**Background**

People who film outdoors want a flying camera that travels in an ordinary camera backpack. We make components for consumer electronics, on our own lines and with our own tooling, and want to sell a complete product: a folding quadcopter camera drone. It sits in the middle of the consumer market, so cost matters, but not ahead of picture quality or of surviving a bad landing.

**Goals**

- Hover for 24 minutes on one charge, drawing 83 W.
- Weigh 600 g ready to fly.
- Full thrust at least 1.8 times the weight, as a reserve for wind.
- Folded, with the blades laid along the arms, fit a compartment of 400 x 270 x 100 mm. Folding and opening take no tools and leave no loose parts. Open arms stay put at full power.
- The camera looks from straight down to 25° above level, pans 20° each way and keeps the horizon level through a 30° bank.
- On flat ground the camera clears the floor by 20 mm at any angle.
- Hold position outdoors by satellite, and low over the ground without it.

**Constraints**

- 20,000 a year.
- The battery is 11.1 V nominal, to suit our chargers, and is swapped by hand.
- A hard landing puts 30 N on a single foot. A hand may push an open arm against its end of travel with 30 N at the rotor.
- A USB-C plug (body up to 12.35 x 6.5 mm) and a microSD card (15 x 11 mm) go in without opening the craft.
- Used outdoors in dry weather and strong sun.
- Our works and regular suppliers cover sheet work, turning and milling, casting, forging, plastics and rubber moulding, extrusion, powder metallurgy, springs, coating and board assembly. Cells, bearings, small motors and optics are bought.

**Design reasoning**

**What the air asks for**

I start with the rotors, because hover power decides the battery and the battery is the largest single mass. I expect about 1.7 N per rotor. A 175 mm propeller then needs 9 W of ideal power, or about 16 W at the shaft. A 127 mm propeller would fold smaller, but ideal power rises as the diameter falls: 12.6 W each. With the same losses that is about 90 W at the shafts alone, and the 83 W target is out of reach. So it is 175 mm.

The supply voltage means three lithium cells in series. At 3,500 mAh they hold 38.9 Wh. With 3,000 mAh I would save about 25 g, but 33 Wh at some 89 W is empty before 24 minutes. I take pouches of 41 x 102 x 6.4 mm, stacked under a foam pad that lets them swell.

Each motor is a direct-drive outrunner with a bought 22 x 6 mm stator, 12 slots, 14 poles and 1,300 rpm/V. That is 7.35 mN m per ampere. A thrust of 1.6 N takes 19 mN m at 7,500 rpm. Full thrust, about 3.4 N, takes 41 mN m at 11,000 rpm and nearly 6 A. Two 683 bearings carry the shaft.

At full speed a blade of about 2.5 g centred 43 mm out pulls about 145 N. Its eye has 5.3 x 2.6 mm of plastic beside the hole, so it sees 10.6 MPa on average, and about 37 at the edge of the hole. Each blade hangs on a 3 mm riveted pin and swings straight by itself.

**Where the arms go**

Open, the craft covers 417 x 398 mm over the blade tips. Even with the blades turned fore and aft it is 275 mm wide over the motor seats, so rigid arms cannot meet the bag size. The front arms fold rearward by 112° along the waist. For the rear arms I first consider folding forward. With a hinge 45 mm off centre and an 88 mm arm, the rear rotor would come to rest 11 mm from the front hinge, and its leg would stand in the front knuckle. So the rear arms also fold rearward, by 57°, and go first.

The legs sit under the motors, which gives a wide stance and clear ground under the camera. Folded, all four feet lie behind the centre of gravity, so the craft tips onto two short skids under the belly.

**A hinge that holds without a lock**

The front arm is 115 mm long. Full thrust lifts it with 3.4 N x 0.115 m = 0.39 N m. A wave washer pressing with 55 N seats the arm on a 15 mm thrust washer: 55 N x 7.5 mm = 0.41 N m. The thrust also takes 3.4 N off that pressure, which leaves 0.39 N m, an even balance. Only the weight of arm and rotor, about 0.6 N, keeps the arm seated. That is too little in the air, so the washer must press with 80 N: (80 - 3.4) N x 7.5 mm = 0.57 N m, about 1.5 times the lift. It adds friction: dry, at a coefficient of 0.2 and mean radii of 6 and 5.5 mm, the two washers hold the arm back by 80 N x 0.2 x 11.5 mm = 0.18 N m. A dry cam would press it home with only about 0.13 N m (47 N on a 48° ramp, 3.7 mm out), so washers and cam are greased. At a coefficient of 0.1 the washers hold back 0.09 N m and the cam presses with about 0.16. Whether the arm then reaches its stop by itself is to be tested.

Against turning, a spring presses a two-toothed cam onto a notched steel post. The spring gives about 47 N seated and 59 N on the crest. I estimate about 0.4 N m of hold, against 0.08 N m from motor and air. The notches lie 4° past the moulded stops, so the ramp presses the arm home. There are none between, so the arm cannot catch half open.

A 30 N push at the rotor is 3.4 N m, or 390 N on a stop 8.9 mm from the axis. Its face of 2.2 x 3.1 mm sees 57 MPa.

Posts and cams are metal injection moulded in stainless 420: small toothed shapes at 80,000 cams a year do not deserve milling. The pins are cold headed from boron steel, then hardened and tempered. Each pin's hexagon foot stands in its post, so one screw from below clamps steel on steel.

**Arms as tubes**

Arms and lower body are moulded in PA6-GF30. An arm must be open on top to mould its hinge sleeve and to take the wires. A cover held only by screws would leave an open section. At mid-arm the 1.5 mm wall encloses about 130 mm² over a 43 mm perimeter, and closing it makes it nearly 50 times as stiff in twist. So the cover gets two lips that lap the arm's walls, and epoxy closes the seam. The price is that a worn motor is replaced together with its arm.

Two deep webs run across the lower body from one front hinge to the other. The rear hinges are tied by 2 mm ribs to the battery guides and to the boss that carries the deck.

**The camera's three axes**

Two axes would hold the horizon and tilt, but could not pan, so I use three. Small bought motors drive them directly: 3 mN m rated for roll and pitch, where I estimate a need of 0.9, and 6 mN m for yaw, where I estimate 3.3. Each axis has a solid stop 4 to 5° past its range.

Yaw link, roll yoke and camera housing are aluminium die castings with the motor seats machined. The gimbal hangs from a stamped plate on four hollow silicone dampers. I aim for 22 Hz sideways and 45 Hz upright, well under the 122 to 134 Hz of the rotors in hover.

**Shells, heat and wiring**

The upper shell, nose cowl and belly cover are PC-ABS with 1.3 mm walls, and the grilles are ASA for the sun. At this volume moulds pay, so I shape each moulded piece to draw in one main direction with few slides. The video module gives off 2.5 W into a finned plate sawn from an aluminium extrusion, whose fins stand in the air under the belly.

The motor board lies on the deck above the battery. The satellite antenna sits in front under the roof, with its compass on a tongue away from the heavy currents. The main board hangs under the battery floor, with USB-C, card slot, downward camera and range finder.

Three 1 mm motor leads and a lamp pair run in each arm, are clamped at its inner screw, and loop freely past the hinge. The front arms also carry an antenna coax.

**Building and servicing it**

Posts are pressed into the lower body from below, then the finished arms go on, with cams and washers greased. Deck and gimbal follow as one unit, then the upper boards, top shell and panel. The main board and belly cover close it from below, and propellers and battery come last. The battery slides in from the tail, one way up only, and two latches hold it. Propellers come off with two screws under a cap. Taking off the belly cover exposes every plug of the main board.

**Check against the brief**

- **Mass, 600 g: missed.** I add up about 688 g: battery 205, body with its boards 206, arms 154, rotors 88, gimbal 35. Losing 88 g would take a quarter of body and arms, which need their strength in a bad landing. So I ask the buyer: may it weigh 690 g and draw 89 W, if the 24 minutes hold?
- **Hover power, 83 W: missed by estimate.** 83 W belongs to 1.6 N per rotor. At 1.69 N I expect about 89 W. To reach 83 W the craft must come down to about 652 g.
- **24 minutes: to be tested.** At 89 W it takes 35.6 Wh, or 92% of the charge.
- **Thrust: to be tested.** 4 x 3.4 = 13.6 N against 6.75 N would be 2.0 times the weight. But the centre of gravity lies aft, so with the rear rotors at 3.4 N the front ones may give only 2.84 N if the craft is to stay level: 12.5 N, or 1.85 times. If the test shows less than 1.8, mass must move forward.
- **Folded size: met.** About 363 x 241 x 83 mm with blades along the arms.
- **Folding: met,** without tools or loose parts. **Hold at full power: missed.** A 55 N washer only balances the lift, and the one drawn falls short even of that: 0.25 mm thick, with three waves squeezed by 0.3 mm, it gives about 33 N by the usual wave spring formula. That leaves (33 - 3.4) N x 7.5 mm = 0.22 N m against a lift of 0.39, so the arm would rise. The thickness, waves and squeeze that give 80 N in its 0.5 mm gap, without overstressing the steel, have to be worked out. The model below still has this weak washer, listed there as 55 N, and no craft may be sold until it is replaced.
- **Camera angles: met.** 90° down to 30° up, pan ±25°, roll ±35°. Panned by 20°, the camera has the front blades within about 30° of its line of sight, so they may show in the picture: to be tested. If they do, the camera needs a narrower lens.
- **Ground clearance: met.** At full roll a drum end comes to about 27 mm from the floor.
- **30 N on a foot: to be tested.** The hinge pin takes about 330 N at its head, 9.6 mm above its bored hexagon: roughly 420 MPa, close to what headed C10C would bear. The M2.5 screw under it may see 330 N x 12.3 mm / 2.15 mm = 1.9 kN, about 560 MPa, so it must be of class 10.9, which the parts list doesn't name yet. I estimate 75 MPa at the front hinge seats and up to 79 at the rear, where the damp plastic bears 100 to 110. So the pins are headed from boron steel and tempered to yield at 640 MPa, 1.5 times their stress, which adds a heat treatment.
- **30 N by hand: to be tested** on the same rig.
- **Battery: met** at 11.1 V. The latches should let go at about 6 N each, to be tested.
- **Plug: not yet shown.** The USB port is 13 x 7.2 mm and centred on its socket, so a plug body of 12.35 x 6.5 mm has 0.3 mm to spare all round. The screw holes let board and cover shift by 0.15 mm each, which uses that up, so the port must grow or pegs must locate both. **Card: to be tested.** The notch is 14 mm wide, so the card has room, but it latches about 1 mm inside the cover, where a fingernail must push it.
- **Position holding: to be tested.**
- **Dry weather: met.** The body is not sealed against rain. **Strong sun: to be tested,** because the top panel is unpainted PC-ABS. Unless it proves stable, it must be painted like the shell or moulded in ASA.
- **Cost: not costed.**

Two more things to watch. The centre of gravity lies about 10 mm behind the rotors' centre, so the rear motors work harder. And I expect the arms on their seats to resonate at 130 to 190 Hz. The rear rotors hover at about 134 Hz and full speed is 183 Hz, both inside that band, so vibration comes first in the hover test. Before release I have to work out stiffer arms and hinge seats, or how finely the rotors must be balanced.

design.py (build123d, millimetres) builds the pieces and their assembly, and ends with product, the parts list, where each made piece names the folder of its shop programs. Its other words: bodies: what moves as one, the first standing still; joins: how the copies of a body hold; joints: a tree, each at 0 in the pose drawn; stops: copies that meet at the end of a range; followers: pushed along until they touch; springs: their two ends; cables: drawn only; order: each copy with the way it comes from, and how far; show: about six seconds of the product at work; limbs: a latch, tab or flap that bends as part of its piece; yearly: how many are made in a year; spec: the ratings, loads, sizes and flows of such a product; drives: what moves each axis; tools: tool points with their payload; balances: it walks, flies, swims or balances. Part 1 of 4:

FILE: design.py
"""Folding camera quadcopter. Millimetres; z up, feet on z = 0, nose toward -y, the craft's left toward +x."""
import functools
import math

from build123d import *


# ---------------------------------------------------------------- axes
MOTOR = {"front": (119, -112), "rear": (121, 111)}
PIVOT = {"front": (38, -31), "rear": (45, 66)}
FOLD = {"front": 112, "rear": 57}                           # both fold rearward
REACH = {end: math.dist(MOTOR[end], PIVOT[end]) for end in MOTOR}
HEADING = {end: math.degrees(math.atan2(MOTOR[end][1] - PIVOT[end][1], MOTOR[end][0] - PIVOT[end][0])) for end in MOTOR}
CORNERS = [("front", 1), ("front", -1), ("rear", 1), ("rear", -1)]
PROP_ANGLE = {("front", 1): 49, ("front", -1): 143, ("rear", 1): 126, ("rear", -1): 50}
SPIN = {("front", 1): -1, ("front", -1): 1, ("rear", 1): 1, ("rear", -1): -1}       # 1: anticlockwise from above
PITCH_Y, PITCH_Z = -109, 46
YAW_Y = PITCH_Y + 21                                        # the roll axis crosses the pitch axis

# ---------------------------------------------------------------- shells
WALL, LEDGE, DRAFT, GLUE, GAP = 1.3, 2.3, 1.5, 0.05, 0.15
SPLIT_Z, SHOULDER_Z, FLOOR_Z, TAIL_Y = 33.5, 58, 25.5, 125
BROW_Z = 74                                                 # raked sections have their y at this height
# y, rake, ridge z, crease x, crease z, fullness of the flank, shoulder x, shoulder z, shoulder blend
COWL_JOINT = (-78.5, 0.25, 80.2, 23, 78.9, 1.2, 31, 66.5, 5)
HULL = [COWL_JOINT, (-62, 0.1, 82.3, 23.4, 80.6, 1.1, 34.8, 65.5, 4), (-46, 0, 83, 23.2, 81.2, 0.7, 39.8, 62.5, 3),
        (-31, 0, 82.6, 22.8, 80.8, 0, 44.2, 61.3, 2.6), (-20, 0, 82, 22.5, 80.2, -0.4, 45.8, 61, 2.6), (-10, 0, 81.1, 22.1, 79.3, 0, 42, 60.3, 2.6),
        (2, 0, 79.8, 21.7, 78, 1, 37, 58, 2.6), (15, 0, 78, 21.2, 76.2, 1.6, 35.3, 55, 2.6), (28, 0, 75.9, 20.7, 74.1, 1.2, 36.5, 52.8, 2.6),
        (40, 0, 73.8, 20.2, 72, -0.4, 41.5, 51.3, 2.6), (53, 0, 71.4, 19.7, 69.6, -2, 46.5, 50.3, 2.6), (63, 0, 69.6, 19.3, 67.8, -0.8, 41, 49.3, 2.6),
        (74, 0, 67.7, 19, 66, 1, 33.3, 47.5, 3), (92, 0, 64.6, 18.7, 63, 1.8, 33.3, 45, 3), (108, 0, 61.8, 18.5, 60.3, 2.4, 33, 44, 3),
        (118, 0, 59.8, 18.5, 58.5, 2.8, 32, 43.5, 3), (123, 0, 58, 18, 56.9, 2.9, 30.2, 43, 3), (126.5, 0, 55.3, 17.5, 54.5, 2.9, 27.3, 43, 3)]
# the same, and the height of the chin
NOSE = [(-99.5, 0.5, 73.9, 21.6, 73.5, 1.9, 28, 61, 5, 47.6), (-98, 0.49, 75.1, 21.9, 74.6, 1.8, 28.7, 61.6, 5, 47),
        (-93, 0.43, 76.9, 22.3, 76.1, 1.6, 29.5, 63, 5, 46.4), (-86, 0.34, 78.7, 22.7, 77.6, 1.4, 30.3, 64.8, 5, 45.9), (*COWL_JOINT, 45.4)]
# y, keel z, keel half width, knee z, half width at the knee
TUB = [(-72, 44, 26, 47.2, 29.8), (-62, 42.3, 26, 46.5, 32.1), (-53, 40.2, 25.5, 46, 34.2), (-49, 38.8, 24.5, 45, 34.6), (-43, 35.3, 23, 42, 29.8), (-37, 30.5, 22.5, 37, 25.4),
       (-27, FLOOR_Z, 24.6, 32, 25.3),
       (-22, FLOOR_Z, 24.8, 32, 25.5), (-14, FLOOR_Z, 26.5, 32, 29.5), (-5, FLOOR_Z, 31, 32, 34.8), (2, FLOOR_Z, 33, 32, 37.4), (15, FLOOR_Z, 33.5, 32, 35.9),
       (28, FLOOR_Z, 34.5, 32, 37), (40, FLOOR_Z, 37, 32, 42), (53, FLOOR_Z, 38.5, 32, 46.9), (63, FLOOR_Z, 37, 32, 41.4), (74, FLOOR_Z, 32, 32, 33.7),
       (92, FLOOR_Z, 31, 32, 33.6), (108, FLOOR_Z, 29.5, 32, 33.3), (118, FLOOR_Z, 28, 32, 32.3), (123, FLOOR_Z, 27, 32, 30.5), (126.5, FLOOR_Z, 26, 32, 27.6)]
# side views (y, z, corner radius)
RIM = [(-79, 45.6, 0), (-69.8, 45.6, 0), (-69.2, 63.8, 3.5), (-48, SHOULDER_Z, 20), (-6, SHOULDER_Z, 5), (2, SPLIT_Z, 5), (130, SPLIT_Z, 0)]
REAR_VENT = [(60, 50.6, 0), (66, 57, 6), (75, 59.8, 12), (116, 55, 2.5), (119.5, 44, 2.5), (83, 44.5, 3), (70, 46, 0)]
REAR_SLOTS = [[(75, 53.6, 1.2), (77, 57.4, 1.2), (113.5, 53.2, 1.2), (114.2, 50.2, 1.2)], [(79, 46.6, 1.2), (77.5, 51.4, 1.2), (114.8, 48.5, 1), (115.6, 45.7, 1)]]
FRONT_VENT, FRONT_VENT_AT = [(-7.3, -5.2, 1.5), (7.3, -4.5, 1.5), (7.3, 4.5, 1.5), (-7.3, 5.2, 1.5)], (32.85, -59.6, 53.1)
FRONT_VENT_SLANT, GRILLE_BACK, GRILLE_X = 13, 2.7, 20.5
SLATS, SLAT_PITCH, SLAT_GAP = 4, 1.8, 0.7
EYE_Y, EYE_Z, EYE_W, EYE_H, EYE_FLOOR, EYE_FACE, EYE_SLANT = 36, 42.5, 10.5, 13, 34.6, 39.6, 23      # the oval in each flank
PANEL = [(21, -78, 7), (20, -10, 300), (15.5, 119, 7)]      # plan, one side (x, y, corner radius)
STRIP_Y, STRIP_W = (63, 88), 2.4                            # status light
ARCH = [(21.5, 40, 0), (20, 51, 10), (14.3, 65, 3)]         # front view of the gimbal bay, one side
LINER_SET, LINER_DEPTH, ARCH_DEPTH = 1.7, 6, 4.3
LAMP_X, LAMP_Z, LAMP_LEAN, LAMP_W, LAMP_H = 23.3, 59.5, 11, 2.2, 12
BROW_SEAM = [(22.8, -101), (21.7, -77.5), (22, -70.5), (20.6, -68)]
CHIN_Z, CHIN_SET = 55.5, 0.3                                # below it the cheeks recede at 45 degrees, for the panning camera
NOSE_SCREW = (10, 71)                                       # in line with the window under the top panel

# ---------------------------------------------------------------- inside the body
BAY_X, BAY_Z, BAY_Y = 23.6, (FLOOR_Z + WALL, 51), -24       # battery tunnel
DECK_Z, DECK_STEP_Y, DECK_END_Y, BULKHEAD_Y = BAY_Z[1], -6, 109, -69.2
SHELL_BOSSES = [(20, -47, SHOULDER_Z), (30, 50, DECK_Z), (29, 18, 50)]     # x, y, top of the lower body's boss; the first two clamp the deck
DECK_BOSSES = [(27.6, 4, DECK_Z)]
TAIL_BOSS = (12, 103, 54.3)
WEB = 1.5                                                   # under a screw's head
BODY_SCREW, SMALL_SCREW, HEAT_SCREW = (2, 7), (1.7, 5), (1.6, 4)       # thread-forming, d x length
PILOT, PILOT_GF = 0.8, 0.85                                 # of d, in plain and in glass-filled plastic
CABLE_SLOT = (25.3, 30.5, 23, 44)
PLUG_X, PLUG_Y, PLUG_Z = 12, -30, 43
KEY_RAIL, KEY_RAIL_Y, LEAD_IN = (21.8, BAY_Z[0] + 1.5), 70, 0.7       # x and z of its edge: it stops a pack that is turned over at the door
BELLY = [(27, -6, 9), (32, 20, 60), (36.5, 54, 30), (31, 73, 9)]
BELLY_LEVELS = [(FLOOR_Z, 0), (20, 0.4), (16, 1.5), (13.5, 4.2)]       # z, how far the side has come in
BELLY_SCREWS, BELLY_BOSS_Z = [(23, 11), (24, 63)], 17.5
SKID_X, SKID_Y, SKID_H = 15, (1, 9), 2.5                    # folded, the craft lies on these and its front feet, with the camera clear
BOARD_T = 1.0
MAIN_BOARD, MAIN_HOLES, MAIN_Z = (19, 3, 70), [(15.8, 6.2), (15.8, 50)], 21       # half width, y from, y to
MOTOR_BOARD, MOTOR_HOLES, MOTOR_BOARD_Z = (22, 24, 84), [(18.5, 27.5), (18.5, 80.5)], 55.5
GNSS_BOARD, GNSS_HOLES, GNSS_Z, GNSS_PLUG_X = (18, -42, -6), [(15, -39), (15, -9)], 71, 7
COMPASS_Y, COMPASS_TONGUE = -57, 6                          # the compass rides on a tongue, far from the motors' current
PATCH_Y, CHIP_Y, CHIP, CHIP_H = -24, 34, 22, 2.5
HEAT_X, HEAT_LENGTH, HEAT_Z, HEAT_T, HEAT_SCREW_X = 22.5, 32, 16.4, 1.1, 20.3
FINS, FIN_PITCH, FIN_T, FIN_H = 9, 4, 0.8, 5                # they stand in the air under the belly
HEAT_PAD, HEAT_PAD_T = 16, 1.25                             # free; the processor squeezes it to 1
SENSOR_Y, SENSOR_X = 11, 4.5                                # downward camera and range finder
USB_X, CARD_X, PORT_Y = -9.5, 8, 70.5                       # the sockets' mouths stand just past the board's edge
PHASE_X, PHASE_Y, POWER_PADS = 15.6, {"front": 38, "rear": 70}, (4, 27.5)          # where wires meet the motor board
PHASE_PADS, FEED_X, FEED_Z = (4.4, 0, -4.4), 4.5, 54.8      # the twisted supply pair runs low, away from the compass
LAMP_PLUGS, LINK_PLUG = {"front": (18.8, 50), "rear": (18.8, 58), "nose": (10.5, 80.6)}, (0, 80)      # the nose's are reached under the top panel
MAIN_PLUG_X, MAIN_PLUG_Y = 15.6, {"satellite": 15, "link": 27, "gimbal": 27, "eye": 38, "coax": 44.5}      # all under the main board, open with the belly off
CAMERA_PLUG = (-3, 19)

# ---------------------------------------------------------------- battery
PACK_X, PACK_Z, PACK_WALL = 23.3, (BAY_Z[0] + 0.05, BAY_Z[1] - 1.3), 1.0      # z: underside, seam under the lid
PACK_WAIST_Y, PACK_WAIST_X = 101, 18.5
CELL, CELL_X, CELL_Y = (41, 102, 6.4), -1, -16              # 3,500 mAh pouch
CELL_PAD = (37, 98, 2.6)                                    # foam, which lets the stack swell by a tenth
TAB_X, BARRIER_Y, BARRIER_Z = 10, 89, 41.5                  # the tabs from the cell's middle; a wall parts the taped links from the board
# each latch lets go at 6 N on its ribbed tab
LATCH_T, LATCH_Z, LATCH_CATCH, LATCH_END, LATCH_RIDGES = 2.6, 38, 1, 134, (128, 130.5, 133)
PACK_BOARD, PACK_HOLES, PACK_BOARD_Z = (16.5, 90, 121), [(13, 109)], 33
CELL_PADS = {"minus": (CELL_X - TAB_X, 92.3), "plus": (CELL_X + TAB_X, 93)}
PACK_LEADS, LEAD_LANE_X = {"plus": (14, 102), "minus": (7.6, 100.5)}, 20.9        # the insulated pair runs beside the cells
SENSE_PADS, THERMISTOR_PADS, THERMISTOR_Y = [(3.6, 91.8), (-4.2, 91.8)], [(1, 91.8), (-1.6, 91.8)], 76
BUTTON_Z, BUTTON_D = 38, 6
SOCKET_X, SOCKET_Z = 8, 43.5

# ---------------------------------------------------------------- arms
SEAM_Z, SEAT_Z, SEAT_R, SEAT_TOP_R, KNUCKLE_R, KNUCKLE_H, ARM_WALL = 46.5, 51, 16.3, 14.3, 12, 13.5, 1.5
SEAT_WELL = (27.2, 0.8)                                     # the dark ring round each motor
KNUCKLE_Z = {"front": 44, "rear": 36.5}
SEAM = {"front": [(-20, 52), (14, 52), (91.5, SEAM_Z), (140, SEAM_Z)], "rear": [(-20, SEAM_Z), (140, SEAM_Z)]}       # x, z
# x from the pivot, half width, keel z, crown z, keel blend, crown blend
BEAM = {"front": [(0, 11.5, 44.3, 58, 3.5, 4), (10, 11, 44.3, 58, 4, 4.5), (20, 9.5, 43.4, 57.3, 5, 5), (34, 8.2, 42.3, 56.2, 5.5, 5), (57, 7.3, 41, 54.2, 5.5, 4.4),
                  (79.5, 6.8, 39.2, 51.6, 5.5, 3.4), (91.5, 7.5, 37, 50.3, 5.5, 2.8), (100.5, 9, 33, 50, 6.5, 2.8), (107.5, 10.2, 28.5, 50, 9, 2.8)],
        "rear": [(0, 11.3, 36.8, 50.5, 3.5, 2.4), (10, 10.8, 36.8, 50.5, 3.5, 2.2), (20, 9, 37.8, 49.9, 3.5, 2), (34, 7.2, 39.2, 49.7, 3.5, 2), (50, 6.6, 39.6, 49.7, 3.5, 2),
                 (63, 7.2, 38.2, 49.8, 4.5, 2.2), (73, 9, 33.8, 50, 6, 2.6), (81, 10.2, 28.5, 50, 9, 2.8)]}
LEG = [(4.8, 2.8), (7, 14), (9.7, 27), (13, 37), (15.5, 43.5), (SEAT_R, SEAM_Z), (16.8, 49)]      # radius, z
LEG_ROOM = [(3.4, 2.8), (8.3, 27), (11.5, 37), (14.9, 46), (15.4, 50)]
SOLE_Z, PAD_D, PAD_STEM = 1.2, 7, 3
LENS_TURN = {"front": 26, "rear": -26}                      # the left leg's lens faces this far off its arm
LENS, LENS_FACE = [(3, 4, 2), (8.6, 36, 8), (8, 42, 3)], [(6.6, 3), (16.7, 43)]        # outline, one side; its crest (radius, z)
LENS_SLOT = (2.3, 14, 32)
LEG_BOARD_Z, LEG_BOARD_T, LEG_PADS, LEG_COAX = (9, 36), 0.8, (-3, 33.7), (3.6, 32.6)
INLAY_TIP, INLAY_W, INLAY_T, INLAY_SUNK = {"front": 29, "rear": 21}, 10.5, 1.1, 0.5
ARM_SCREWS = {"front": [(18, 47.6), (92.5, 41)], "rear": [(18, 41.6), (66, 41.4)]}       # x, z of the boss's top
LIP_X, LIP_H, LIP_SET, LIP_BOND = 22, 1.8, 2.9, 0.1         # the covers' lips: start, depth, inner face from the arm's flank, bond line
WIRE_R = 8.9                                                # where the harness passes in the knuckle
CLAMP, CLAMP_SLOT_Y, CLAMP_SLOT = (5.4, 12.2, 5.2), 4.1, (0.8, 3.6)      # grips the leads at the inner screw
SLEEVE_RIBS, SLEEVE_RIB_H = (42, 90), 5                     # angles from the arm, each side

# hinge, heights from the knuckle's underside
POD_R, POD_T, POD_PLAY, NECK_W = 10.5, 5, 0.2, 15           # the play is filled by a steel thrust washer
POD_WEBS, POD_WEB_T = (-37.2, -25.7), 2.3                   # two deep webs run through the body from one front pod to the other
POD_RIBS, POD_RIB_T = (61, 68.5), 2                         # y of the ribs from each rear pod to the battery guide
POST_D, POST_TOP, POST_PRESS, HINGE_PLAY = 9, 1.5, 0.05, 0.14
POST_FLANGE, POST_FLATS, POST_KEY, POST_WELL = 12.5, 10, 1.2, 6.4
TOOTH_H, TOOTH_ROOT, TOOTH_CREST = 0.9, 17, 5               # half angles
CAM_PHASE, CAM_LIFT = 4, 0.34                               # each notch lies so far past its stop, so the ramp presses the arm home
CAM_T, KEY_W, KEY_R = 1.5, 2.4, 5.7
PIN_D, PIN_FOOT, PIN_HEX, PIN_HEAD_Z, PIN_HEAD = 5, -1, 4.3, 10.7, (12.6, 1.1)      # the head is the arm's upper journal
SPRING_D, SPRING_WIRE, SPRING_COILS, SPRING_FREE = 8.2, 1.1, 2, 8.8
SPRING_Z = POST_TOP + CAM_LIFT + TOOTH_H + CAM_T
WAVE_WASHER, WAVES, WAVE_FREE, WAVE_FITTED = (9.3, 12.5, 0.25), 3, 0.8, 0.5
THRUST_WASHER, SLEEVE_D = (9.1, 15), 14.7
STOP_R, STOP_SPAN, STOP_H = (7.6, 10.1), 46, 3.3
HINGE_SCREW, HINGE_SCREW_Z = (2.5, 6), -2.4

# ---------------------------------------------------------------- motors, at their height in the craft
CAN_D, CAN_BORE, CAN_Z = 26.5, 25, (53.8, 64.2)
RING_H, RING_BORE, RING_SPIGOT = 1.4, 23.8, 1
BASE_D, BASE_Z, BASE_TUBE, BASE_TOP, BASE_PCD, LEAD_R, LEAD_D = 22, (49, 51.6), 9, 62, 16, 8, 4.2
BEARING, BEARING_SEAT = (3, 7, 3), 6.988                    # 683 in an N7 seat
BEARING_Z = (BASE_Z[0], 59)
STATOR_D, STATOR_Z, SLOTS, POLES, MAGNET_BORE, MAGNET_H = 22, (55.3, 61.3), 12, 14, 22.4, 7
SHAFT_Z, CLIP_Z, SHIM_T = (47.1, 69.7), 48.05, 0.3
TOP_Z, TOP_NECK_D, HUB_Z = (63, 65.3), 11.5, 68.2
TOP_SEAT, TOP_PRESS = 25.4, 0.04                            # the top is pressed into the can down to a shoulder, which squares it
VENTS, VENT_R, VENT, VENT_CORNER = 8, 8.4, (3, 4.6), 1      # radial, round the rim
HUB_SCREW_R = 3.7

# ---------------------------------------------------------------- propellers
HUB_D, HUB_TOP, HUB_FLOOR, CAP_D, CAP_T = 16, 76, 1.6, 12.6, 1.2
# at 11,000 rpm a blade pulls 145 N: 10 MPa across its eye, 37 at the hole
BLADE_Z, BLADE_PIN, EAR_W, EAR_T, TONGUE_T = 71.1, 11.5, 8.4, 1.5, 2.6
RIVET_D, RIVET_HEAD, RIVET_TAIL, RIVET_SET = 3, (4, 0.5), 2.2, (3.2, 0.6)         # the head lies flush
PRY_NOTCH = (3, 1.1)                                        # for a fingernail under the cap
CAP_LEG, CAP_BARB = (4.6, 5.6, 2.8), 6.35                   # from, to, width
FORK = TONGUE_T / 2 + 0.08                                  # half the gap between the ears
# radius, leading edge, trailing edge, thickness, pitch angle
BLADE = [(16, 4.25, 4.25, 4.2, 0), (20.5, 5.4, 5.8, 2.7, 9), (25, 8.6, 10.4, 1.9, 13), (31, 10.6, 12.4, 1.7, 13), (43, 10.6, 11.6, 1.6, 12),
         (57, 9.2, 9.8, 1.4, 11), (71, 7.2, 7.6, 1.25, 10), (81, 5.6, 5.9, 1.15, 9), (85.5, 4.4, 4.8, 1.1, 8), (87.5, 2.2, 3, 1.1, 8)]

# ---------------------------------------------------------------- gimbal, from where pitch and roll cross
CAMERA_HALF, CAMERA_R, CAMERA_Y, CAMERA_WALL = 11.5, 5, (-12, 5, 10.5), 1.2        # face, seam, back
LENS_D, GLASS_D, BEZEL_T = 12, 13, 1.4
DRUM_D, DRUM_X, CAP_X = 15.2, (12.8, 19.5), 22.5
DRUM_GROOVE, CAMERA_CREASE = (13.7, 14.3, 0.4), (3.5, 0.3)  # x from, to, depth; half width, depth
YOKE_Y, YOKE_H = (14.5, 17), 8                              # from here on
GIMBAL_MOTOR_D, YAW_MOTOR_D = 12.5, 16                      # sizes 1003 and 1303
GIMBAL_BELL_H, GIMBAL_BASE, GIMBAL_PILOT = 3.6, 2.2, (3, 1.2)
GIMBAL_SCREW_R, GIMBAL_PEG, GIMBAL_TAB = 4, 1.5, (2.9, 1)   # each rotor has two threads and a peg; the ribbon's tab keys the stator
GIMBAL_WEB, GIMBAL_SCREW = 2.5, (1.6, 4)
PITCH_PAD, CAMERA_KEY = (12.2, 5.6), (2, 7.2)               # x and half width; width and radius
LINK_TOP, LINK_KEEL = 12.5, (2.2, 6.7)                      # half width, underside
# the end stops lie 4 to 5 degrees past the ranges: the link's keel for roll, a rib on the camera for pitch, a pin in the plate's window for yaw
PITCH_RIB, PITCH_LUG = (3, 8.3, 9.6, 14.2), 2.4             # y from, z from, z to, how far out; half height
YAW_PIN, YAW_PIN_R, YAW_STOP = (2, 10), 10.5, 29
# four hollow balls of 30 Shore A
PLATE_T, DAMPER_X, DAMPER_Y, DAMPER_NECK, DAMPER_D, DAMPER_WALL = 1, 13, (-82.5, -56), 5.2, 7.3, 0.5
PLATE_Z = PITCH_Z + LINK_TOP + GIMBAL_BELL_H + 0.1 + GIMBAL_BASE

UP = (Align.CENTER, Align.CENTER, Align.MIN)
DOWN = (Align.CENTER, Align.CENTER, Align.MAX)
CUT, KEEP = Mode.SUBTRACT, Mode.INTERSECT


def tan(degrees):
    return math.tan(math.radians(degrees))


def polar(radius, degrees):
    return radius * math.cos(math.radians(degrees)), radius * math.sin(math.radians(degrees))


def level(points, x):
    """The height at x of a line through (x, z) points."""
    (x0, z0), (x1, z1) = next(((a, b) for a, b in zip(points, points[1:]) if x <= b[0]), points[-2:])
    return z0 + (z1 - z0) * (x - x0) / (x1 - x0)


def mirrored(points):
    return [(side * p[0], *p[1:]) for p in points for side in (1, -1)]


# ================================================================ sculpted bodies
def eased(rows, count):
    """Rows at even steps, on curves that pass through the given ones and never overshoot them."""
    steps = [math.hypot(b[0] - a[0], 0.6 * max(abs(v - u) for u, v in zip(a[1:], b[1:]))) for a, b in zip(rows, rows[1:])]
    rates = [[(v - u) / h for u, v in zip(a, b)] for a, b, h in zip(rows, rows[1:], steps)]
    slopes = [rates[0], *([2 * p * q / (p + q) if p * q > 0 else 0 for p, q in zip(a, b)] for a, b in zip(rates, rates[1:])), rates[-1]]
    out = []
    for i in range(count):
        s, k = i * sum(steps) / (count - 1), 0
        while k < len(steps) - 1 and s > steps[k]:
            s, k = s - steps[k], k + 1
        t, h = s / steps[k], steps[k]
        out.append([(1 + 2 * t) * (1 - t) ** 2 * a + t * (1 - t) ** 2 * h * p + t * t * (3 - 2 * t) * b + t * t * (t - 1) * h * q
                    for a, b, p, q in zip(rows[k], rows[k + 1], slopes[k], slopes[k + 1])])
    return out


def inset(half, before, after, run, wall):
    """A half section moved in by wall, measured square to the skin that runs from the section before to the one after."""
    inward, lines = (1 if half[-1][1] < half[0][1] else -1), []
    for k, (a, b) in enumerate(zip(half, half[1:])):
        n = Vector(b[1] - a[1], a[0] - b[0]).normalized() * inward
        slope = sum((after[j][0] - before[j][0]) * n.X + (after[j][1] - before[j][1]) * n.Y for j in (k, k + 1)) / (2 * run)
        lines.append((n, wall * min(math.hypot(1, slope), 1.8)))
    out = [(0, half[0][1] + lines[0][1] / lines[0][0].Y, 0)]
    for (u, v, blend), (n, d), (m, e) in zip(half[1:], lines, lines[1:]):
        shift = (n + m) * ((d + e) / 2 / (1 + n.dot(m))) + (n - m) * ((d - e) / 2 / max(1 - n.dot(m), 0.3))
        out.append((u + shift.X, v + shift.Y, blend and max(blend - 0.8 * wall * (n - m).length / (n + m).length, 0.8)))
    n, d = lines[-1]
    return [*out, (half[-1][0] + d / n.X, half[-1][1], 0) if half[-1][0] else (0, half[-1][1] + d / n.Y, 0)]


def section(half, place):
    """A symmetric outline from the corners (across, up, blend) of one half, which start on the centre line."""
    poles = [half[0][:2]]
    for a, b, c in zip(half, half[1:], half[2:]):
        toward = lambda p: tuple(b[i] + (p[i] - b[i]) * min(b[2] / math.dist(p[:2], b[:2]), 0.48 if p[2] else 0.9) for i in (0, 1))
        poles += [toward(a), b[:2], toward(c)] if b[2] else [b[:2]]
    poles.append((half[-1][0] or 1, half[-1][1]))
    points = [place(-u, v) for u, v in poles[:0:-1]] + [place(u, v) for u, v in poles]
    curve = Edge.make_bspline(points, [0] * 3 + list(range(len(points) - 2)) + [len(points) - 3] * 3, 3)
    return Wire([curve, Edge.make_line(points[-1], points[0])])


def skin(rows, corners, place, wall, count):
    """A solid lofted through rows; with wall, the room inside a shell of that thickness."""
    rows = eased(rows, count)
    halves = [corners(*row) for row in rows]
    if wall:
        near = [(max(k - 1, 0), min(k + 1, count - 1)) for k in range(count)]
        halves = [inset(half, halves[a], halves[b], rows[b][0] - rows[a][0], wall) for half, (a, b) in zip(halves, near)]
    return Solid.make_loft([section(half, functools.partial(place, row)) for half, row in zip(halves, rows)])


def raked(row, x, z):
    return Vector(x, row[0] + row[1] * (BROW_Z - z), z)


def back(rake, top, crease_x, crease_z, full, side_x, side_z, blend, foot_z):
    """Ridge, crease, flank, shoulder and skirt of the hull."""
    lean = tan(DRAFT) + 0.8 * rake * (NOSE[0][1] - rake)    # the cheeks flare a little to leave the mould
    out = Vector(crease_z - side_z, side_x - crease_x).normalized() * full
    return [(0, top, 0), (crease_x, crease_z, 3), ((crease_x + side_x) / 2 + out.X, (crease_z + side_z) / 2 + out.Y, 0),
            (side_x, side_z, blend), (side_x + (side_z - foot_z) * lean, foot_z, 0)]


@functools.cache
def hull(wall=0.0):
    return skin(HULL, lambda y, *row: back(*row, SPLIT_Z - 4), raked, wall, 48)


@functools.cache
def nose(wall=0.0):
    def corners(y, *row):
        half = back(*row)
        return [*half[:-1], (*half[-1][:2], 7), (0, row[-1], 0)]
    return skin(NOSE, corners, raked, wall, 12)


@functools.cache
def tub(wall=0.0):
    def corners(y, keel_z, keel_x, knee_z, knee_x):
        return [(0, keel_z, 0), (keel_x, keel_z, 2), (knee_x, knee_z, 1.5), (knee_x + (67 - knee_z) * tan(0.8), 67, 0)]
    return skin(TUB, corners, lambda row, x, z: Vector(x, row[0], z), wall, 48)


@functools.cache
def beam(end, side, wall=0.0):
    """The arm's beam below (side -1) or above (side 1) the seam, and a little past it."""
    def corners(x, half, keel_z, crown_z, keel_blend, crown_blend):
        seam = level(SEAM[end], x)
        z, blend, lean = (crown_z, crown_blend, tan(14)) if side > 0 else (keel_z, keel_blend, tan(7))
        return [(0, z, 0), (half - abs(z - seam) * lean, z - side * 0.3, blend), (half + 2 * lean, seam - 2 * side, 0)]
    return skin(BEAM[end], corners, lambda row, y, z: Vector(row[0], y, z), wall, 22)


@functools.cache
def belly(wall=0.0):
    levels = [(FLOOR_Z, wall), *((z + wall * k / 3, come + wall * (1 - 0.15 * k)) for k, (z, come) in enumerate(BELLY_LEVELS) if k)]
    return Solid.make_loft([(Plane.XY.offset(z) * outline(both(BELLY), -come)).outer_wire() for z, come in levels])


def blade_point(radius, pitch, hand, y, z):
    return Vector(radius - BLADE_PIN, hand * y, z + y * tan(pitch))


@functools.cache
def aerofoil(hand):
    """The blade from its tongue outward; hand 1 turns anticlockwise seen from above."""
    wires = []
    for radius, lead, trail, thick, pitch in eased(BLADE, 26):
        edge, camber = min(thick, 0.8 + 1.2 * max(thick - 1.9, 0)) / 2, 0.035 * (lead + trail) * min(pitch / 8, 1)
        spot = lambda share, z: blade_point(radius, pitch, hand, lead - share * (lead + trail), z)
        upper, lower = ([spot(0, s * edge), spot(0.1, s * thick * 0.56 + camber * 0.6), spot(0.4, s * thick * 0.58 + camber * 1.3),
                         spot(0.8, s * (edge + thick / 2) / 2 + camber * 0.7), spot(1, s * edge)] for s in (1, -1))
        wires.append(Wire([Edge.make_bezier(*upper), Edge.make_line(upper[-1], lower[-1]), Edge.make_bezier(*lower[::-1]), Edge.make_line(lower[0], upper[0])]))
    return Solid.make_loft(wires)


# ================================================================ plain features
def turned(points, smooth=None):
    """A body of revolution about z from (radius, z) corners; those from smooth[0] to smooth[1] lie on one curve."""
    with BuildPart(mode=Mode.PRIVATE) as body:
        with BuildSketch(Plane.XZ):
            with BuildLine():
                if smooth:
                    Spline(points[smooth[0]:smooth[1] + 1])
                    Polyline(points[smooth[1]:] + points[:smooth[0] + 1])
                else:
                    Polyline(points, close=True)
            make_face()
        revolve(axis=Axis.Z)
    return body.part.solid()


def outline(corners, grow=0.0):
    """A face from corners (u, v) or (u, v, radius), moved out all round by grow."""
    points = [Vector(c[0], c[1]) for c in corners]
    way = math.copysign(1, sum(a.cross(b).Z for a, b in zip(points, points[1:] + points[:1])))
    marks = []
    for k, (p, c) in enumerate(zip(points, corners)):
        a, b = (p - points[k - 1]).normalized(), (points[(k + 1) % len(points)] - p).normalized()
        p += Vector(a.Y + b.Y, -a.X - b.X) * (way * grow / (1 + a.dot(b)))
        radius = max(c[2] + grow * way * math.copysign(1, a.cross(b).Z), 0.15) if len(c) > 2 and c[2] else 0
        cut = radius * (b - a).length / (b + a).length
        marks.append((p - a * cut, p + (b - a).normalized() * (math.hypot(radius, cut) - radius), p + b * cut) if radius else (p, None, p))
    edges = []
    for (start, middle, finish), following in zip(marks, marks[1:] + marks[:1]):
        edges += [Edge.make_three_point_arc(start, middle, finish)] if middle is not None else []
        edges.append(Edge.make_line(finish, following[0]))
    return Face(Wire(edges))


SIDE, FRONT = Plane.YZ, Plane((0, 0, 0), x_dir=(1, 0, 0), z_dir=(0, -1, 0))     # (y, z) along +x; (x, z) along -y


def prism(corners, start, finish, draft=0.0, grow=0.0, plane=Plane.XY):
    """The outline carried along the plane's normal from start to finish, narrowing by draft on the way."""
    first = plane.offset(start) * outline(corners, grow)
    if not draft:
        return Solid.extrude(first, plane.z_dir * (finish - start))
    last = plane.offset(finish) * outline(corners, grow - abs(finish - start) * tan(draft))
    return Solid.make_loft([first.outer_wire(), last.outer_wire()], ruled=True)


def oblong(u0, u1, v0, v1, radius=0.0):
    return [(u0, v0, radius), (u1, v0, radius), (u1, v1, radius), (u0, v1, radius)]


def both(half):
    """A whole outline from its +u half."""
    return [*half, *((-c[0], *c[1:]) for c in half[::-1])]


def block(x0, x1, y0, y1, z0, z1):
    return Solid.make_box(abs(x1 - x0), abs(y1 - y0), abs(z1 - z0), Plane((min(x0, x1), min(y0, y1), min(z0, z1))))


def post(u, v, start, finish, d, draft=0.0, plane=Plane.XY):
    """A round post or hole along the plane's normal, d across at start and narrowing by draft toward finish."""
    seat = Plane(plane.from_local_coords((u, v, start)), z_dir=plane.z_dir * math.copysign(1, finish - start))
    length = abs(finish - start)
    return Solid.make_cone(d / 2, d / 2 - length * tan(draft), length, seat) if draft else Solid.make_cylinder(d / 2, length, seat)


def eased_end(solid, axis, last, radius):
    """The solid with the rim of its first or last face along the axis rounded."""
    return solid.fillet(radius, solid.faces().sort_by(axis)[-1 if last else 0].edges())


def pair(shape):
    return [shape, shape.mirror(Plane.YZ)]


def sector(inner, outer, middle, span, start, finish):
    """A piece of a ring about z."""
    side = Plane.XZ.rotated((0, 0, middle - span / 2)) * outline(oblong(inner, outer, start, finish))
    return Solid.revolve(side, span, Axis.Z)


def rib(a, b, start, finish, thick, draft=0.75):
    """A rib in plan from a to b, thick at the height start and thinning toward finish."""
    a, b = Vector(*a), Vector(*b)
    n = Vector(0, 0, 1).cross(b - a).normalized() * thick / 2
    return prism([(p.X, p.Y) for p in (a + n, b + n, b - n, a - n)], start, finish, draft)


# ================================================================ body
def under_rim(lift=0.0):
    return prism([(y, z + lift, r) for y, z, r in RIM] + [(RIM[-1][0], 0), (RIM[0][0], 0)], -70, 70, plane=SIDE)


def ahead_of(row, set_back=0.0):
    """All that lies ahead of a raked section."""
    return prism([(raked(row, 0, z).Y + set_back, z) for z in (0, 110)] + [(-160, 110), (-160, 0)], -70, 70, plane=SIDE)


def behind(y, lean):
    """All that lies behind a face at y that leans back by lean degrees from the split upward."""
    return prism([(y + (z - SPLIT_Z) * tan(lean), z) for z in (0, 110)] + [(170, 110), (170, 0)], -70, 70, plane=SIDE)


def knuckle_room(grow=0.0):
    return pair(post(*PIVOT["rear"], 20, 70, 2 * (KNUCKLE_R + grow) + 1.7, 0.75))


def battery_door():
    door = both([(BAY_X + (BAY_Z[1] - 20) * tan(1), 20), (BAY_X, BAY_Z[1], 0.5)])
    return prism(door, -TAIL_Y - 8, -TAIL_Y + 8, plane=FRONT).fuse(prism(door, -TAIL_Y + LEAD_IN - 0.2, -TAIL_Y - 1, -35, plane=FRONT))


def brow_seams(points):
    return [side for a, b in zip(points, points[1:]) for side in pair(rib(a, b, 68, 85, 0.5, 0))]


def shell_windows(grow=0.0):
    """The rear vent and the oval of the left flank."""
    eye = oblong(EYE_Y - EYE_W / 2, EYE_Y + EYE_W / 2, EYE_Z - EYE_H / 2, EYE_Z + EYE_H / 2, EYE_W / 2 - 0.4)
    return [prism(REAR_VENT, 17, 70, grow=grow, plane=SIDE), prism(eye, 33, 70, grow=grow, plane=SIDE)]


def panel_plan(grow=0.0):
    return prism(both(PANEL), 52, 95, grow=grow)


def make_upper_shell():
    with BuildPart() as shell:
        add(hull())
        ledge = prism(both([(PANEL[0][0], -81, 5), *PANEL[1:]]), 52, 95, grow=1.6) - hull(LEDGE)
        add(hull(WALL) - behind(TAIL_Y - WALL, -0.75) - ledge, mode=CUT)
        add(panel_plan() - hull(WALL + GLUE), mode=CUT)
        add([seam - hull().moved(Pos(0, 0, -0.25)) for seam in brow_seams(BROW_SEAM[1:])], mode=CUT)
        for y0, y1, half in ((-68, -20, 15), (-16, 14, 14.5), (18, 95, 13.5)):  # windows under the panel
            add(prism(oblong(-half, half, y0, y1, 3), 52, 95), mode=CUT)
        stand = [(x, y, z + WALL) for x, y, z in SHELL_BOSSES[:2]] + [SHELL_BOSSES[2], TAIL_BOSS]
        roof = hull(LEDGE - 0.5)
        for x, y, z in mirrored(stand):                     # screw bosses
            limit = roof if abs(x) < PANEL[0][0] + 1 else hull(WALL - 0.5)
            add(post(x, y, z, 90, 3.9, -0.6) & limit)
        for x, y, z in mirrored(stand):
            add(post(x, y, z, z + (6.5 if y == SHELL_BOSSES[1][1] else 9), PILOT * BODY_SCREW[0] + 0.08, 0.55), mode=CUT)
        x, z = NOSE_SCREW
        lug = prism(oblong(x - 3, x + 3, -77.3, -76), z - 2.5, 82, -0.6) - prism(both([(1.05, z - 3), (0.95, z + 1, 0.9)]), 70, 80, plane=FRONT).moved(Pos(x, 0, 0))
        add(pair(lug & roof))                               # lugs for the nose
        add([under_rim(), behind(TAIL_Y, 0.75), battery_door(), *knuckle_room()], mode=CUT)
        add([side for window in shell_windows() for side in pair(window)], mode=CUT)
    return shell.part


def strip_plan(grow=0.0):
    return prism(oblong(-STRIP_W / 2, STRIP_W / 2, *STRIP_Y, 0.8), 52, 95, grow=grow)


def make_top_panel():
    with BuildPart() as panel:
        add(panel_plan(-GAP))
        add(hull(), mode=KEEP)
        add([hull(WALL), strip_plan()], mode=CUT)
    return panel.part


def make_status_lens():
    with BuildPart() as lens:
        add(strip_plan(-GLUE) & hull())
        add(strip_plan(1.6) & hull(WALL + GLUE))            # flange
        add(hull(LEDGE + 0.1), mode=CUT)
    return lens.part


def make_rear_grille_left():
    with BuildPart() as grille:
        add(prism(REAR_VENT, GRILLE_X, 55, 0.6, -GLUE, SIDE) & hull())
        add(prism(REAR_VENT, GRILLE_X, 55, 0.6, 1.2, SIDE) & hull(WALL + GLUE))     # flange
        add(hull(GRILLE_BACK), mode=CUT)
        add([knuckle_room()[0], *(prism(slot, 10, 55, -0.6, -0.25, SIDE) for slot in REAR_SLOTS)], mode=CUT)
    return grille.part


def make_rear_grille_right():
    with BuildPart() as grille:
        add(make_rear_grille_left())
        mirror(about=Plane.YZ, mode=Mode.REPLACE)
    return grille.part


def make_front_grille():
    """z points out of the wall, x rearward."""
    with BuildPart() as grille:
        add(prism(FRONT_VENT, -WALL, 0.1, grow=-0.5))
        add(prism(FRONT_VENT, 0.1, 1.05, 20, grow=1))
        for k in range(SLATS):
            y = (k - (SLATS - 1) / 2) * SLAT_PITCH
            add(prism(oblong(-5.9, 5.9, y - SLAT_GAP / 2, y + SLAT_GAP / 2, 0.3), -3, 3), mode=CUT)
    return grille.part


def make_side_bezel():
    """z points out of the flank from the bezel's floor, x rearward."""
    oval = oblong(-EYE_W / 2, EYE_W / 2, -EYE_H / 2, EYE_H / 2, EYE_W / 2 - 0.4)
    with BuildPart() as bezel:
        add(prism(oval, 0, 9, 0.5, grow=0))
        add(prism(oval, 9, 1.1, 3, grow=-1), mode=CUT)
        split(bisect_by=Plane((0, 0, EYE_FACE - EYE_FLOOR), z_dir=(-tan(EYE_SLANT), 0, 1)), keep=Keep.BOTTOM)
        add(post(0, 0, -1, 3, 5.1), mode=CUT)               # seat of the side camera
    return bezel.part


def gimbal_bay(grow=0.0):
    return prism(both(ARCH), 105, 65, 1, grow=grow + 0.3, plane=FRONT)


def before_chin(set_back=0.0):
    """All that lies ahead of the receding foot of the cheeks."""
    y = raked(NOSE[0], 0, CHIN_Z).Y + set_back
    return prism([(y + 20, CHIN_Z - 20), (y - 20, CHIN_Z + 20), (y - 20, CHIN_Z - 20)], -70, 70, plane=SIDE)


def make_nose_cowl():
    with BuildPart() as cowl:
        add(nose())
        add([nose(WALL), before_chin()], mode=CUT)
        add(prism(oblong(-ARCH[0][0], ARCH[0][0], 35, 52), 95, 65, -1, grow=-0.3, plane=FRONT), mode=CUT)
        add([seam - nose(0.25) for seam in brow_seams(BROW_SEAM[:2])], mode=CUT)
    return cowl.part


def lamp_place(side):
    """On the liner's face: z forward and square to it, y up the lamp."""
    at = raked(NOSE[0], side * LAMP_X, LAMP_Z) + Vector(0, LINER_SET, 0)
    return Plane(at, x_dir=(1, 0, 0), z_dir=(0, -1, -NOSE[0][1])).location * Rot(0, 0, side * LAMP_LEAN)


def lamp_outline(grow, start, finish, draft=0.0):
    return prism(oblong(-LAMP_W / 2, LAMP_W / 2, -LAMP_H / 2, LAMP_H / 2, LAMP_W / 2 - 0.1), start, finish, draft, grow)


def lamp_window(side, grow=0.0):
    """The lamp's outline carried straight fore and aft."""
    face = lamp_place(side) * outline(oblong(-LAMP_W / 2, LAMP_W / 2, -LAMP_H / 2, LAMP_H / 2, LAMP_W / 2 - 0.1), grow)
    return Solid.extrude(face.moved(Pos(0, -3, 0)), (0, 6, 0))


def make_nose_liner():
    face = NOSE[0]
    with BuildPart() as liner:
        add(nose(WALL + GLUE) - ahead_of(face, LINER_SET))
        add(ahead_of(face, LINER_SET + 1.5) + before_chin(CHIN_SET + 1.9), mode=KEEP)
        add((nose(WALL + GLUE) - nose(WALL + 1.1) - ahead_of(face, LINER_SET + 1)) & ahead_of(face, LINER_DEPTH) & block(-30, 30, -110, -60, 68, 90))
        frame = (gimbal_bay(1.1) & block(-30, 30, -110, -60, 50, 80)) - ahead_of(face, -0.4)
        add((frame & ahead_of(face, ARCH_DEPTH)) - (block(-10, 10, -110, -60, 60, 70) - ahead_of(face, LINER_SET + 1.5)))
        for side in (1, -1):
            pocket = lamp_outline(2.7, -0.3, 1.3, 35) - lamp_outline(0.7, 0.8, 2, -35)
            add((lamp_place(side) * pocket) & nose(WALL + 0.3))
            x, z = side * NOSE_SCREW[0], NOSE_SCREW[1]
            add(post(x, z, 77.4, 100, 3.6, -0.6, FRONT) - ahead_of(face, LINER_SET + 0.5))      # screw boss
            add([post(x, z, 77, 86, PILOT * SMALL_SCREW[0], plane=FRONT), lamp_window(side)], mode=CUT)
        add([gimbal_bay(), before_chin(CHIN_SET)], mode=CUT)
    return liner.part


def make_lamp_lens():
    """z points forward, square to the liner's face."""
    with BuildPart() as lens:
        add(lamp_outline(0.3, 0.85, 1.85, 20))
        add(lamp_outline(-0.4, 0.85, 0.35))
    return lens.part


def pod_top(end):
    return KNUCKLE_Z[end] - POD_PLAY


def pod_frame(end):
    """The left hinge's own frame: x along the open arm, z = 0 on the floor."""
    return Location((*PIVOT[end], 0), (0, 0, HEADING[end]))


def post_flange(grow, start, finish, draft=0.0):
    flats = prism(oblong(-9, 9, -POST_FLATS / 2, POST_FLATS / 2), start, finish, draft, grow)
    return post(0, 0, start, finish, POST_FLANGE + 2 * grow, draft) & flats


def post_seat(end):
    """The left post goes in from below; its flats halve the arm's swing."""
    top = pod_top(end)
    seat = post(0, 0, top + 1, top - POD_T, POST_D - POST_PRESS).fuse(post_flange(0.04, top - POD_T + POST_KEY, 20, -0.6))
    return pod_frame(end) * Rot(0, 0, FOLD[end] / 2) * seat


def pod_gusset(y):
    """Carries a web out under the left front pod."""
    x, top = PIVOT["front"][0], pod_top("front")
    keel_z, keel_x = (level([(row[0], row[k]) for row in TUB], y) for k in (1, 2))
    side = [(keel_x - 1, keel_z + 1.2), (x - 2, top - POD_T - 2.4), (x + 2.5, top - POD_T + 0.3), (x + 2.5, top - 2), (keel_x - 1, top - 2)]
    return prism(side, -y - 3, -y + 3, plane=FRONT) & rib((20, y), (x + 3, y), top - 2, FLOOR_Z, POD_WEB_T, 0.6)


def pod_ribs():
    """They tie the left rear pod to the battery guide and to the deck's boss, and stay under the harness as the arm folds."""
    (x, y, z), guide, foot, top = SHELL_BOSSES[1], BAY_X + 0.6, FLOOR_Z + 0.5, pod_top("rear") - 0.3
    flank_x = level([(row[0], row[4]) for row in TUB], y)

    def across(at, crest):
        side = [(guide, foot - 1), (guide, SPLIT_Z), *crest, (crest[-1][0], foot - 1)]
        return prism(side, -at - 3, -at + 3, plane=FRONT) & rib((20, at), (50, at), foot, z, POD_RIB_T, 0.6)
    buttress = across(y, [(x - 2, z - 2), (x + 2, z - 2), (flank_x - 2, SPLIT_Z - 0.6), (flank_x + 1, SPLIT_Z - 0.6)])
    return [buttress, rib((x, y), PIVOT["rear"], foot, top, POD_RIB_T, 0.6), *(across(at, [(x, top), (PIVOT["rear"][0], top)]) for at in POD_RIBS)]


def pod_room(end, grow=0.0):
    """What the lower body leaves free above the left pod."""
    x, y = PIVOT[end]
    if end == "front":
        return prism(oblong(BAY_X - 3, 60, y - NECK_W / 2, y + NECK_W / 2), pod_top(end), 70, -0.75, grow)
    return post(x, y, pod_top(end), 70, 2 * (POD_R + 0.5 + grow))


def screw_well(x, y, top, head):
    """The counterbore for a head of that size, from below up to the web of a boss."""
    return post(x, y, top - WEB, 10, head + 0.4, -0.6)

def tub_windows(grow=0.0):
    x, y, z = FRONT_VENT_AT
    return prism([(y + u, z + v, r) for u, v, r in FRONT_VENT], x - 5, 70, grow=grow, plane=SIDE)


def before(y):
    """All that lies ahead of the lower body's front wall at y."""
    return prism([(y + (SHOULDER_Z - z) * tan(0.75), z) for z in (0, 110)] + [(-160, 110), (-160, 0)], -70, 70, plane=SIDE)


def fork_notch():
    return prism(both([(25, SHOULDER_Z - 0.2), (25.3, 70)]), -BULKHEAD_Y - 3, -BULKHEAD_Y + 3, plane=FRONT)


def tail_notch():
    notch = both([(BAY_X, BAY_Z[0] - 0.1), (BAY_X + 0.3, 45)])
    return prism(notch, -TAIL_Y - 8, -TAIL_Y + 3, plane=FRONT).fuse(prism(notch, -TAIL_Y + LEAD_IN, -TAIL_Y - 1, -35, plane=FRONT))


def make_lower_body():
    head = 1.9 * BODY_SCREW[0]
    bosses = mirrored(SHELL_BOSSES + DECK_BOSSES)
    with BuildPart() as body:
        add(tub())
        add(tub(WALL) - behind(TAIL_Y - WALL - 0.1, 0.75) - before(BULKHEAD_Y + WALL), mode=CUT)
        add(under_rim(-0.1), mode=KEEP)
        walls = [rib((-30, y), (30, y), FLOOR_Z, PLUG_Z - 0.1, POD_WEB_T + 0.2, 0.6) for y in POD_WEBS]
        walls.append(prism(oblong(KEY_RAIL[0], BAY_X + 0.6, KEY_RAIL_Y, TAIL_Y - 2), KEY_RAIL[1], FLOOR_Z + 0.5, -1))
        for side in (1, -1):                                # battery guides, stops, and ribs between the front webs
            walls += [rib((side * (BAY_X + 0.6), -12), (side * (BAY_X + 0.6), 118), FLOOR_Z + 0.5, SPLIT_Z + 1, 1.2, 0.6),
                      prism(oblong(side * 19.5 - 0.7, side * 19.5 + 0.7, POD_WEBS[1], BAY_Y + 0.22), FLOOR_Z, PLUG_Z - 4, 0.6),
                      rib(*((side * (BAY_X + 0.3), y) for y in POD_WEBS), FLOOR_Z, PLUG_Z - 0.2, 3.2, 0.6),
                      rib(*((side * PLUG_X, y) for y in POD_WEBS), FLOOR_Z, PLUG_Z - 2, 1.4, 0.6), post(side * PLUG_X, PLUG_Y, PLUG_Z, FLOOR_Z, 3.6, -0.6)]
        walls += [side for web in pod_ribs() for side in pair(web)]
        walls += [post(x, y, z, FLOOR_Z + 0.4, head + 2.2, -0.6) for x, y, z in bosses]
        add([wall & tub(WALL / 2) for wall in walls])
        for end in PIVOT:
            x, y = PIVOT[end]
            top = pod_top(end)
            add(pair(pod_room(end)), mode=CUT)
            pod = pod_frame(end) * turned([(0, top - POD_T), (POD_R - 2.6, top - POD_T), (POD_R - 0.1, top - 1.6), (POD_R, top), (0, top)])
            if end == "front":
                neck = prism(oblong(BAY_X - 0.2, x - 2, y - NECK_W / 2 + 0.1, y + NECK_W / 2 - 0.1), top, top - 4.2, 1)
                pod = pod.fuse(neck, *map(pod_gusset, POD_WEBS)) - tub(WALL / 2)
            else:
                pod = pod.fuse(post(x, y, top - 0.02, FLOOR_Z + 0.4, 2 * POD_R + 0.1, -1) & tub(0.1))
            add(pair(pod.fuse(pod_frame(end) * sector(STOP_R[0] + 0.15, STOP_R[1] - 0.15, 180 + FOLD[end] / 2, STOP_SPAN, top - 1, top + STOP_H))))
            add(pair(post_seat(end)), mode=CUT)
        hanging = [(x, y, MAIN_Z + BOARD_T) for x, y in MAIN_HOLES] + [(x, y, BELLY_BOSS_Z) for x, y in BELLY_SCREWS]
        add([post(x, y, z, FLOOR_Z + 0.4, 3.7, -1) for x, y, z in mirrored(hanging)])
        add([post(x, y, z, min(z + 6, FLOOR_Z + WALL + 0.1), PILOT_GF * SMALL_SCREW[0]) for x, y, z in mirrored(hanging)], mode=CUT)
        add([post(x, PLUG_Y, PLUG_Z, PLUG_Z - 6, PILOT_GF * SMALL_SCREW[0]) for x in (PLUG_X, -PLUG_X)], mode=CUT)
        add([screw_well(x, y, z, head) for x, y, z in bosses], mode=CUT)
        add([post(x, y, z - 3, z + 1, BODY_SCREW[0] + 0.3) for x, y, z in bosses], mode=CUT)
        add([post(x, y, 20, 30, 5) for x, y, _ in mirrored([TAIL_BOSS])], mode=CUT)       # for the driver
        add(pair(prism(oblong(*CABLE_SLOT, 1.5), 20, 30)), mode=CUT)
        add([prism(oblong(x - 1.5, x + 1.5, 14, 44, 1.4), 20, 30) for x in (-12, -6, 0, 6, 12)], mode=CUT)      # air to the main board
        for trim in (before(BULKHEAD_Y), behind(TAIL_Y, 0.75), fork_notch(), tail_notch(), pair(tub_windows())):
            add(trim, mode=CUT)
    return body.part


def wing_slot():
    return pod_frame("front") * sector(WIRE_R - 2.4, WIRE_R + 2.4, 180 + FOLD["front"] / 2, FOLD["front"] + 44, 50, 70)


def deck_profile(z0, z1):
    """Side view of the stepped plate, from z0 to z1 above its underside."""
    y = DECK_STEP_Y
    return prism([(-90, SHOULDER_Z + z0), (y + z0, SHOULDER_Z + z0), (y + 2 + z0, DECK_Z + z0), (120, DECK_Z + z0),
                  (120, DECK_Z + z1), (y + 2 + z1, DECK_Z + z1), (y + z1, SHOULDER_Z + z1), (-90, SHOULDER_Z + z1)], -60, 60, plane=SIDE)


def make_deck():
    top, wing = DECK_Z + WALL, SHOULDER_Z + WALL
    fork = (DAMPER_X + 5.4, DAMPER_Y[0] - 4.4)
    plan = [(*fork, 4.6), (fork[0], -54, 2), (24, -52, 2), (26, -45, 1), (38, -44, 0), (52, -30, 0), (46, -9, 0), (25, -9, 1), (25, -0.5, 1), (32, -0.5, 2), (32, 8.5, 2), (24.5, 12, 2),
            (24.5, 43, 2), (33, 46.5, 2), (33, 53, 2), (24.5, 56, 2), (24.5, 84, 5), (19, DECK_END_Y, 3)]
    with BuildPart() as deck:
        add(deck_profile(0, WALL))
        add(prism(both(plan), 60, 50, 0.6), mode=KEEP)
        add(pair(block(30, 60, -60, -8, 50, 70) - hull(WALL + GLUE)), mode=CUT)
        add([prism(oblong(-8.6, 8.6, -90, -68, 3), 50, 70), *pair(wing_slot()), prism(oblong(-11, 11, -52, -27, 3), 50, 70)], mode=CUT)
        add([prism(oblong(-15, 15, y0, y1, 3), 50, 70) for y0, y1 in ((4, 22), (30, 52), (56, 78), (83, 97))], mode=CUT)
        add(prism(oblong(FEED_X - 3, FEED_X + 3, DECK_STEP_Y - 1.5, DECK_STEP_Y + 5, 1), 60, 50, 0.6), mode=CUT)      # the supply pair passes the step
        add([rib((x, 12), (x, 80), top - 0.3, top + 2, 1.3) for x in (23.6, -23.6)])
        add(pair(rib((fork[0] - 0.65, DAMPER_Y[0] + 0.5), (fork[0] - 0.65, -51), wing - 0.3, wing + 2.5, 1.1)))      # stiffens the fork
        posts = [(x, y, GNSS_Z, wing) for x, y in GNSS_HOLES] + [(x, y, MOTOR_BOARD_Z, top) for x, y in MOTOR_HOLES]
        add([post(x, y, z, foot - 0.3, 3.7, -1) for x, y, z, foot in mirrored(posts)])
        add([post(x, y, z, z - 6.5, PILOT_GF * SMALL_SCREW[0]) for x, y, z, _ in mirrored(posts)], mode=CUT)
        for x, y, z in mirrored(DECK_BOSSES):
            add(post(x, y, top + 4.6, top - 0.3, 4, -1))
            add(post(x, y, z, z + 8, PILOT_GF * BODY_SCREW[0]), mode=CUT)
        for x, y, z in mirrored([TAIL_BOSS]):
            add(post(x, y, z, top - 0.3, 6.4, -2))
            add([screw_well(x, y, z, 1.9 * BODY_SCREW[0]), post(x, y, z - 3, z + 1, BODY_SCREW[0] + 0.3)], mode=CUT)
        add([post(x, y, 50, 70, BODY_SCREW[0] + 0.3) for x, y, _ in mirrored(SHELL_BOSSES[:2])], mode=CUT)
        add([post(x, y, 50, 70, DAMPER_NECK) for x in (DAMPER_X, -DAMPER_X) for y in DAMPER_Y], mode=CUT)
    return deck.part


def belly_ports(grow=0.0):
    """Room for the body of a USB-C plug, 12.35 x 6.5 at most, and a notch for a microSD card, 11 wide, with a fingernail."""
    usb, card = oblong(USB_X - 6.5, USB_X + 6.5, MAIN_Z - 5.2, MAIN_Z + 2, 2), oblong(CARD_X - 7, CARD_X + 7, MAIN_Z - 3.6, FLOOR_Z + 1.5, 1.2)
    return [prism(port, -MAIN_BOARD[2] + 1, -100, grow=grow, plane=FRONT) for port in (usb, card)]


FIN_X, HEAT_Y = [(k - (FINS - 1) / 2) * FIN_PITCH for k in range(FINS)], (CHIP_Y - HEAT_LENGTH / 2, CHIP_Y + HEAT_LENGTH / 2)
HEAT_SECTION = [(HEAT_X, 0), (HEAT_X, HEAT_T), (-HEAT_X, HEAT_T), (-HEAT_X, 0),
                *((x + s * FIN_T / 2, z) for x in FIN_X for s, z in ((-1, 0), (-1, -FIN_H), (1, -FIN_H), (1, 0)))]


def make_belly_cover():
    floor = BELLY_LEVELS[-1][0]
    with BuildPart() as cover:
        add(belly())
        add(belly(WALL), mode=CUT)
        add(pair(prism(oblong(SKID_X - 0.8, SKID_X + 0.8, *SKID_Y, 0.7), floor + 0.3, floor - SKID_H, 3)))
        for x, y in mirrored(BELLY_SCREWS):
            add(post(x, y, BELLY_BOSS_Z, floor + 0.5, 5.6, -1))
            add([screw_well(x, y, BELLY_BOSS_Z, 1.9 * SMALL_SCREW[0]), post(x, y, floor, 20, SMALL_SCREW[0] + 0.3)], mode=CUT)
        for x in (HEAT_SCREW_X, -HEAT_SCREW_X):
            add([post(x, CHIP_Y, HEAT_Z, floor + 0.5, 3.7, -1), post(x, CHIP_Y, floor + 0.5, floor - 1.4, 3.8, 3)])
            add(post(x, CHIP_Y, HEAT_Z, floor - 0.6, PILOT * HEAT_SCREW[0]), mode=CUT)
        add(prism(oblong(FIN_X[0] - 1.2, FIN_X[-1] + 1.2, HEAT_Y[0] - 0.4, HEAT_Y[1] + 0.4, 1), 10, 16), mode=CUT)
        add([post(x, SENSOR_Y, 10, 16, 6.2) for x in (SENSOR_X, -SENSOR_X)], mode=CUT)
        add(belly_ports(), mode=CUT)
    return cover.part


def make_heat_plate():                                      # z = 0 at the roots of the fins
    with BuildPart() as plate:
        with BuildSketch(FRONT.offset(-HEAT_Y[1])):
            Polygon(*HEAT_SECTION, align=None)
        extrude(amount=HEAT_LENGTH, dir=(0, -1, 0))
        add([post(x, CHIP_Y, 0, HEAT_T, 1.8) for x in (HEAT_SCREW_X, -HEAT_SCREW_X)], mode=CUT)
    return plate.part


# ================================================================ battery
def pack_plan():
    return both([(PACK_X, BAY_Y, 2), (PACK_X, PACK_WAIST_Y + 1, 1.2), (PACK_WAIST_X, PACK_WAIST_Y + 1, 0.6), (PACK_WAIST_X, TAIL_Y, 3)])


def pack_room(wall):
    plan = both([(PACK_X, BAY_Y, 2), (PACK_X, PACK_WAIST_Y, 1.6), (PACK_WAIST_X, PACK_WAIST_Y, 0.3), (PACK_WAIST_X, TAIL_Y, 3)])
    return prism(plan, PACK_Z[1], PACK_Z[0] + wall, 0.6, -wall) - key_rebate(wall)


def key_rebate(wall=0.0):
    return block(KEY_RAIL[0] - 0.2 - wall, 30, -40, 130, 20, KEY_RAIL[1] + 0.2 + wall)


def pack_lead_in(z, way):
    """Takes the edge off the pack's nose at that height; way points into the pack."""
    return prism([(BAY_Y - 1, z - way * LEAD_IN), (BAY_Y + 3, z - way * LEAD_IN), (BAY_Y - 1, z + way * 1.6 * LEAD_IN)], -30, 30, plane=SIDE)


def button_hole(grow=0.0):
    return post(0, BUTTON_Z, -TAIL_Y + 2, -TAIL_Y - 30, BUTTON_D + 2 * grow, plane=FRONT)


def socket_notch():
    return prism(both([(SOCKET_X + GLUE, SOCKET_Z), (SOCKET_X + GLUE + 0.1, PACK_Z[1] + 1)]), -BAY_Y + 1, -BAY_Y - 2, plane=FRONT)


def latch_plan():
    catch, inner, outer, barb = TAIL_Y - WALL - 0.45, PACK_X - LATCH_T, PACK_X - 0.05, BAY_X + 0.3 + LATCH_CATCH
    ridges = [corner for y in LATCH_RIDGES for corner in ((outer, y - 0.7), (outer + 0.6, y - 0.5), (outer + 0.6, y + 0.1), (outer, y + 0.7))]
    return [(inner, PACK_WAIST_Y + 0.5), (outer, PACK_WAIST_Y + 0.5), (outer, catch - 5), (barb, catch - 0.8), (barb, catch), (outer, catch), *ridges, (outer, LATCH_END), (inner, LATCH_END, 0.7)]
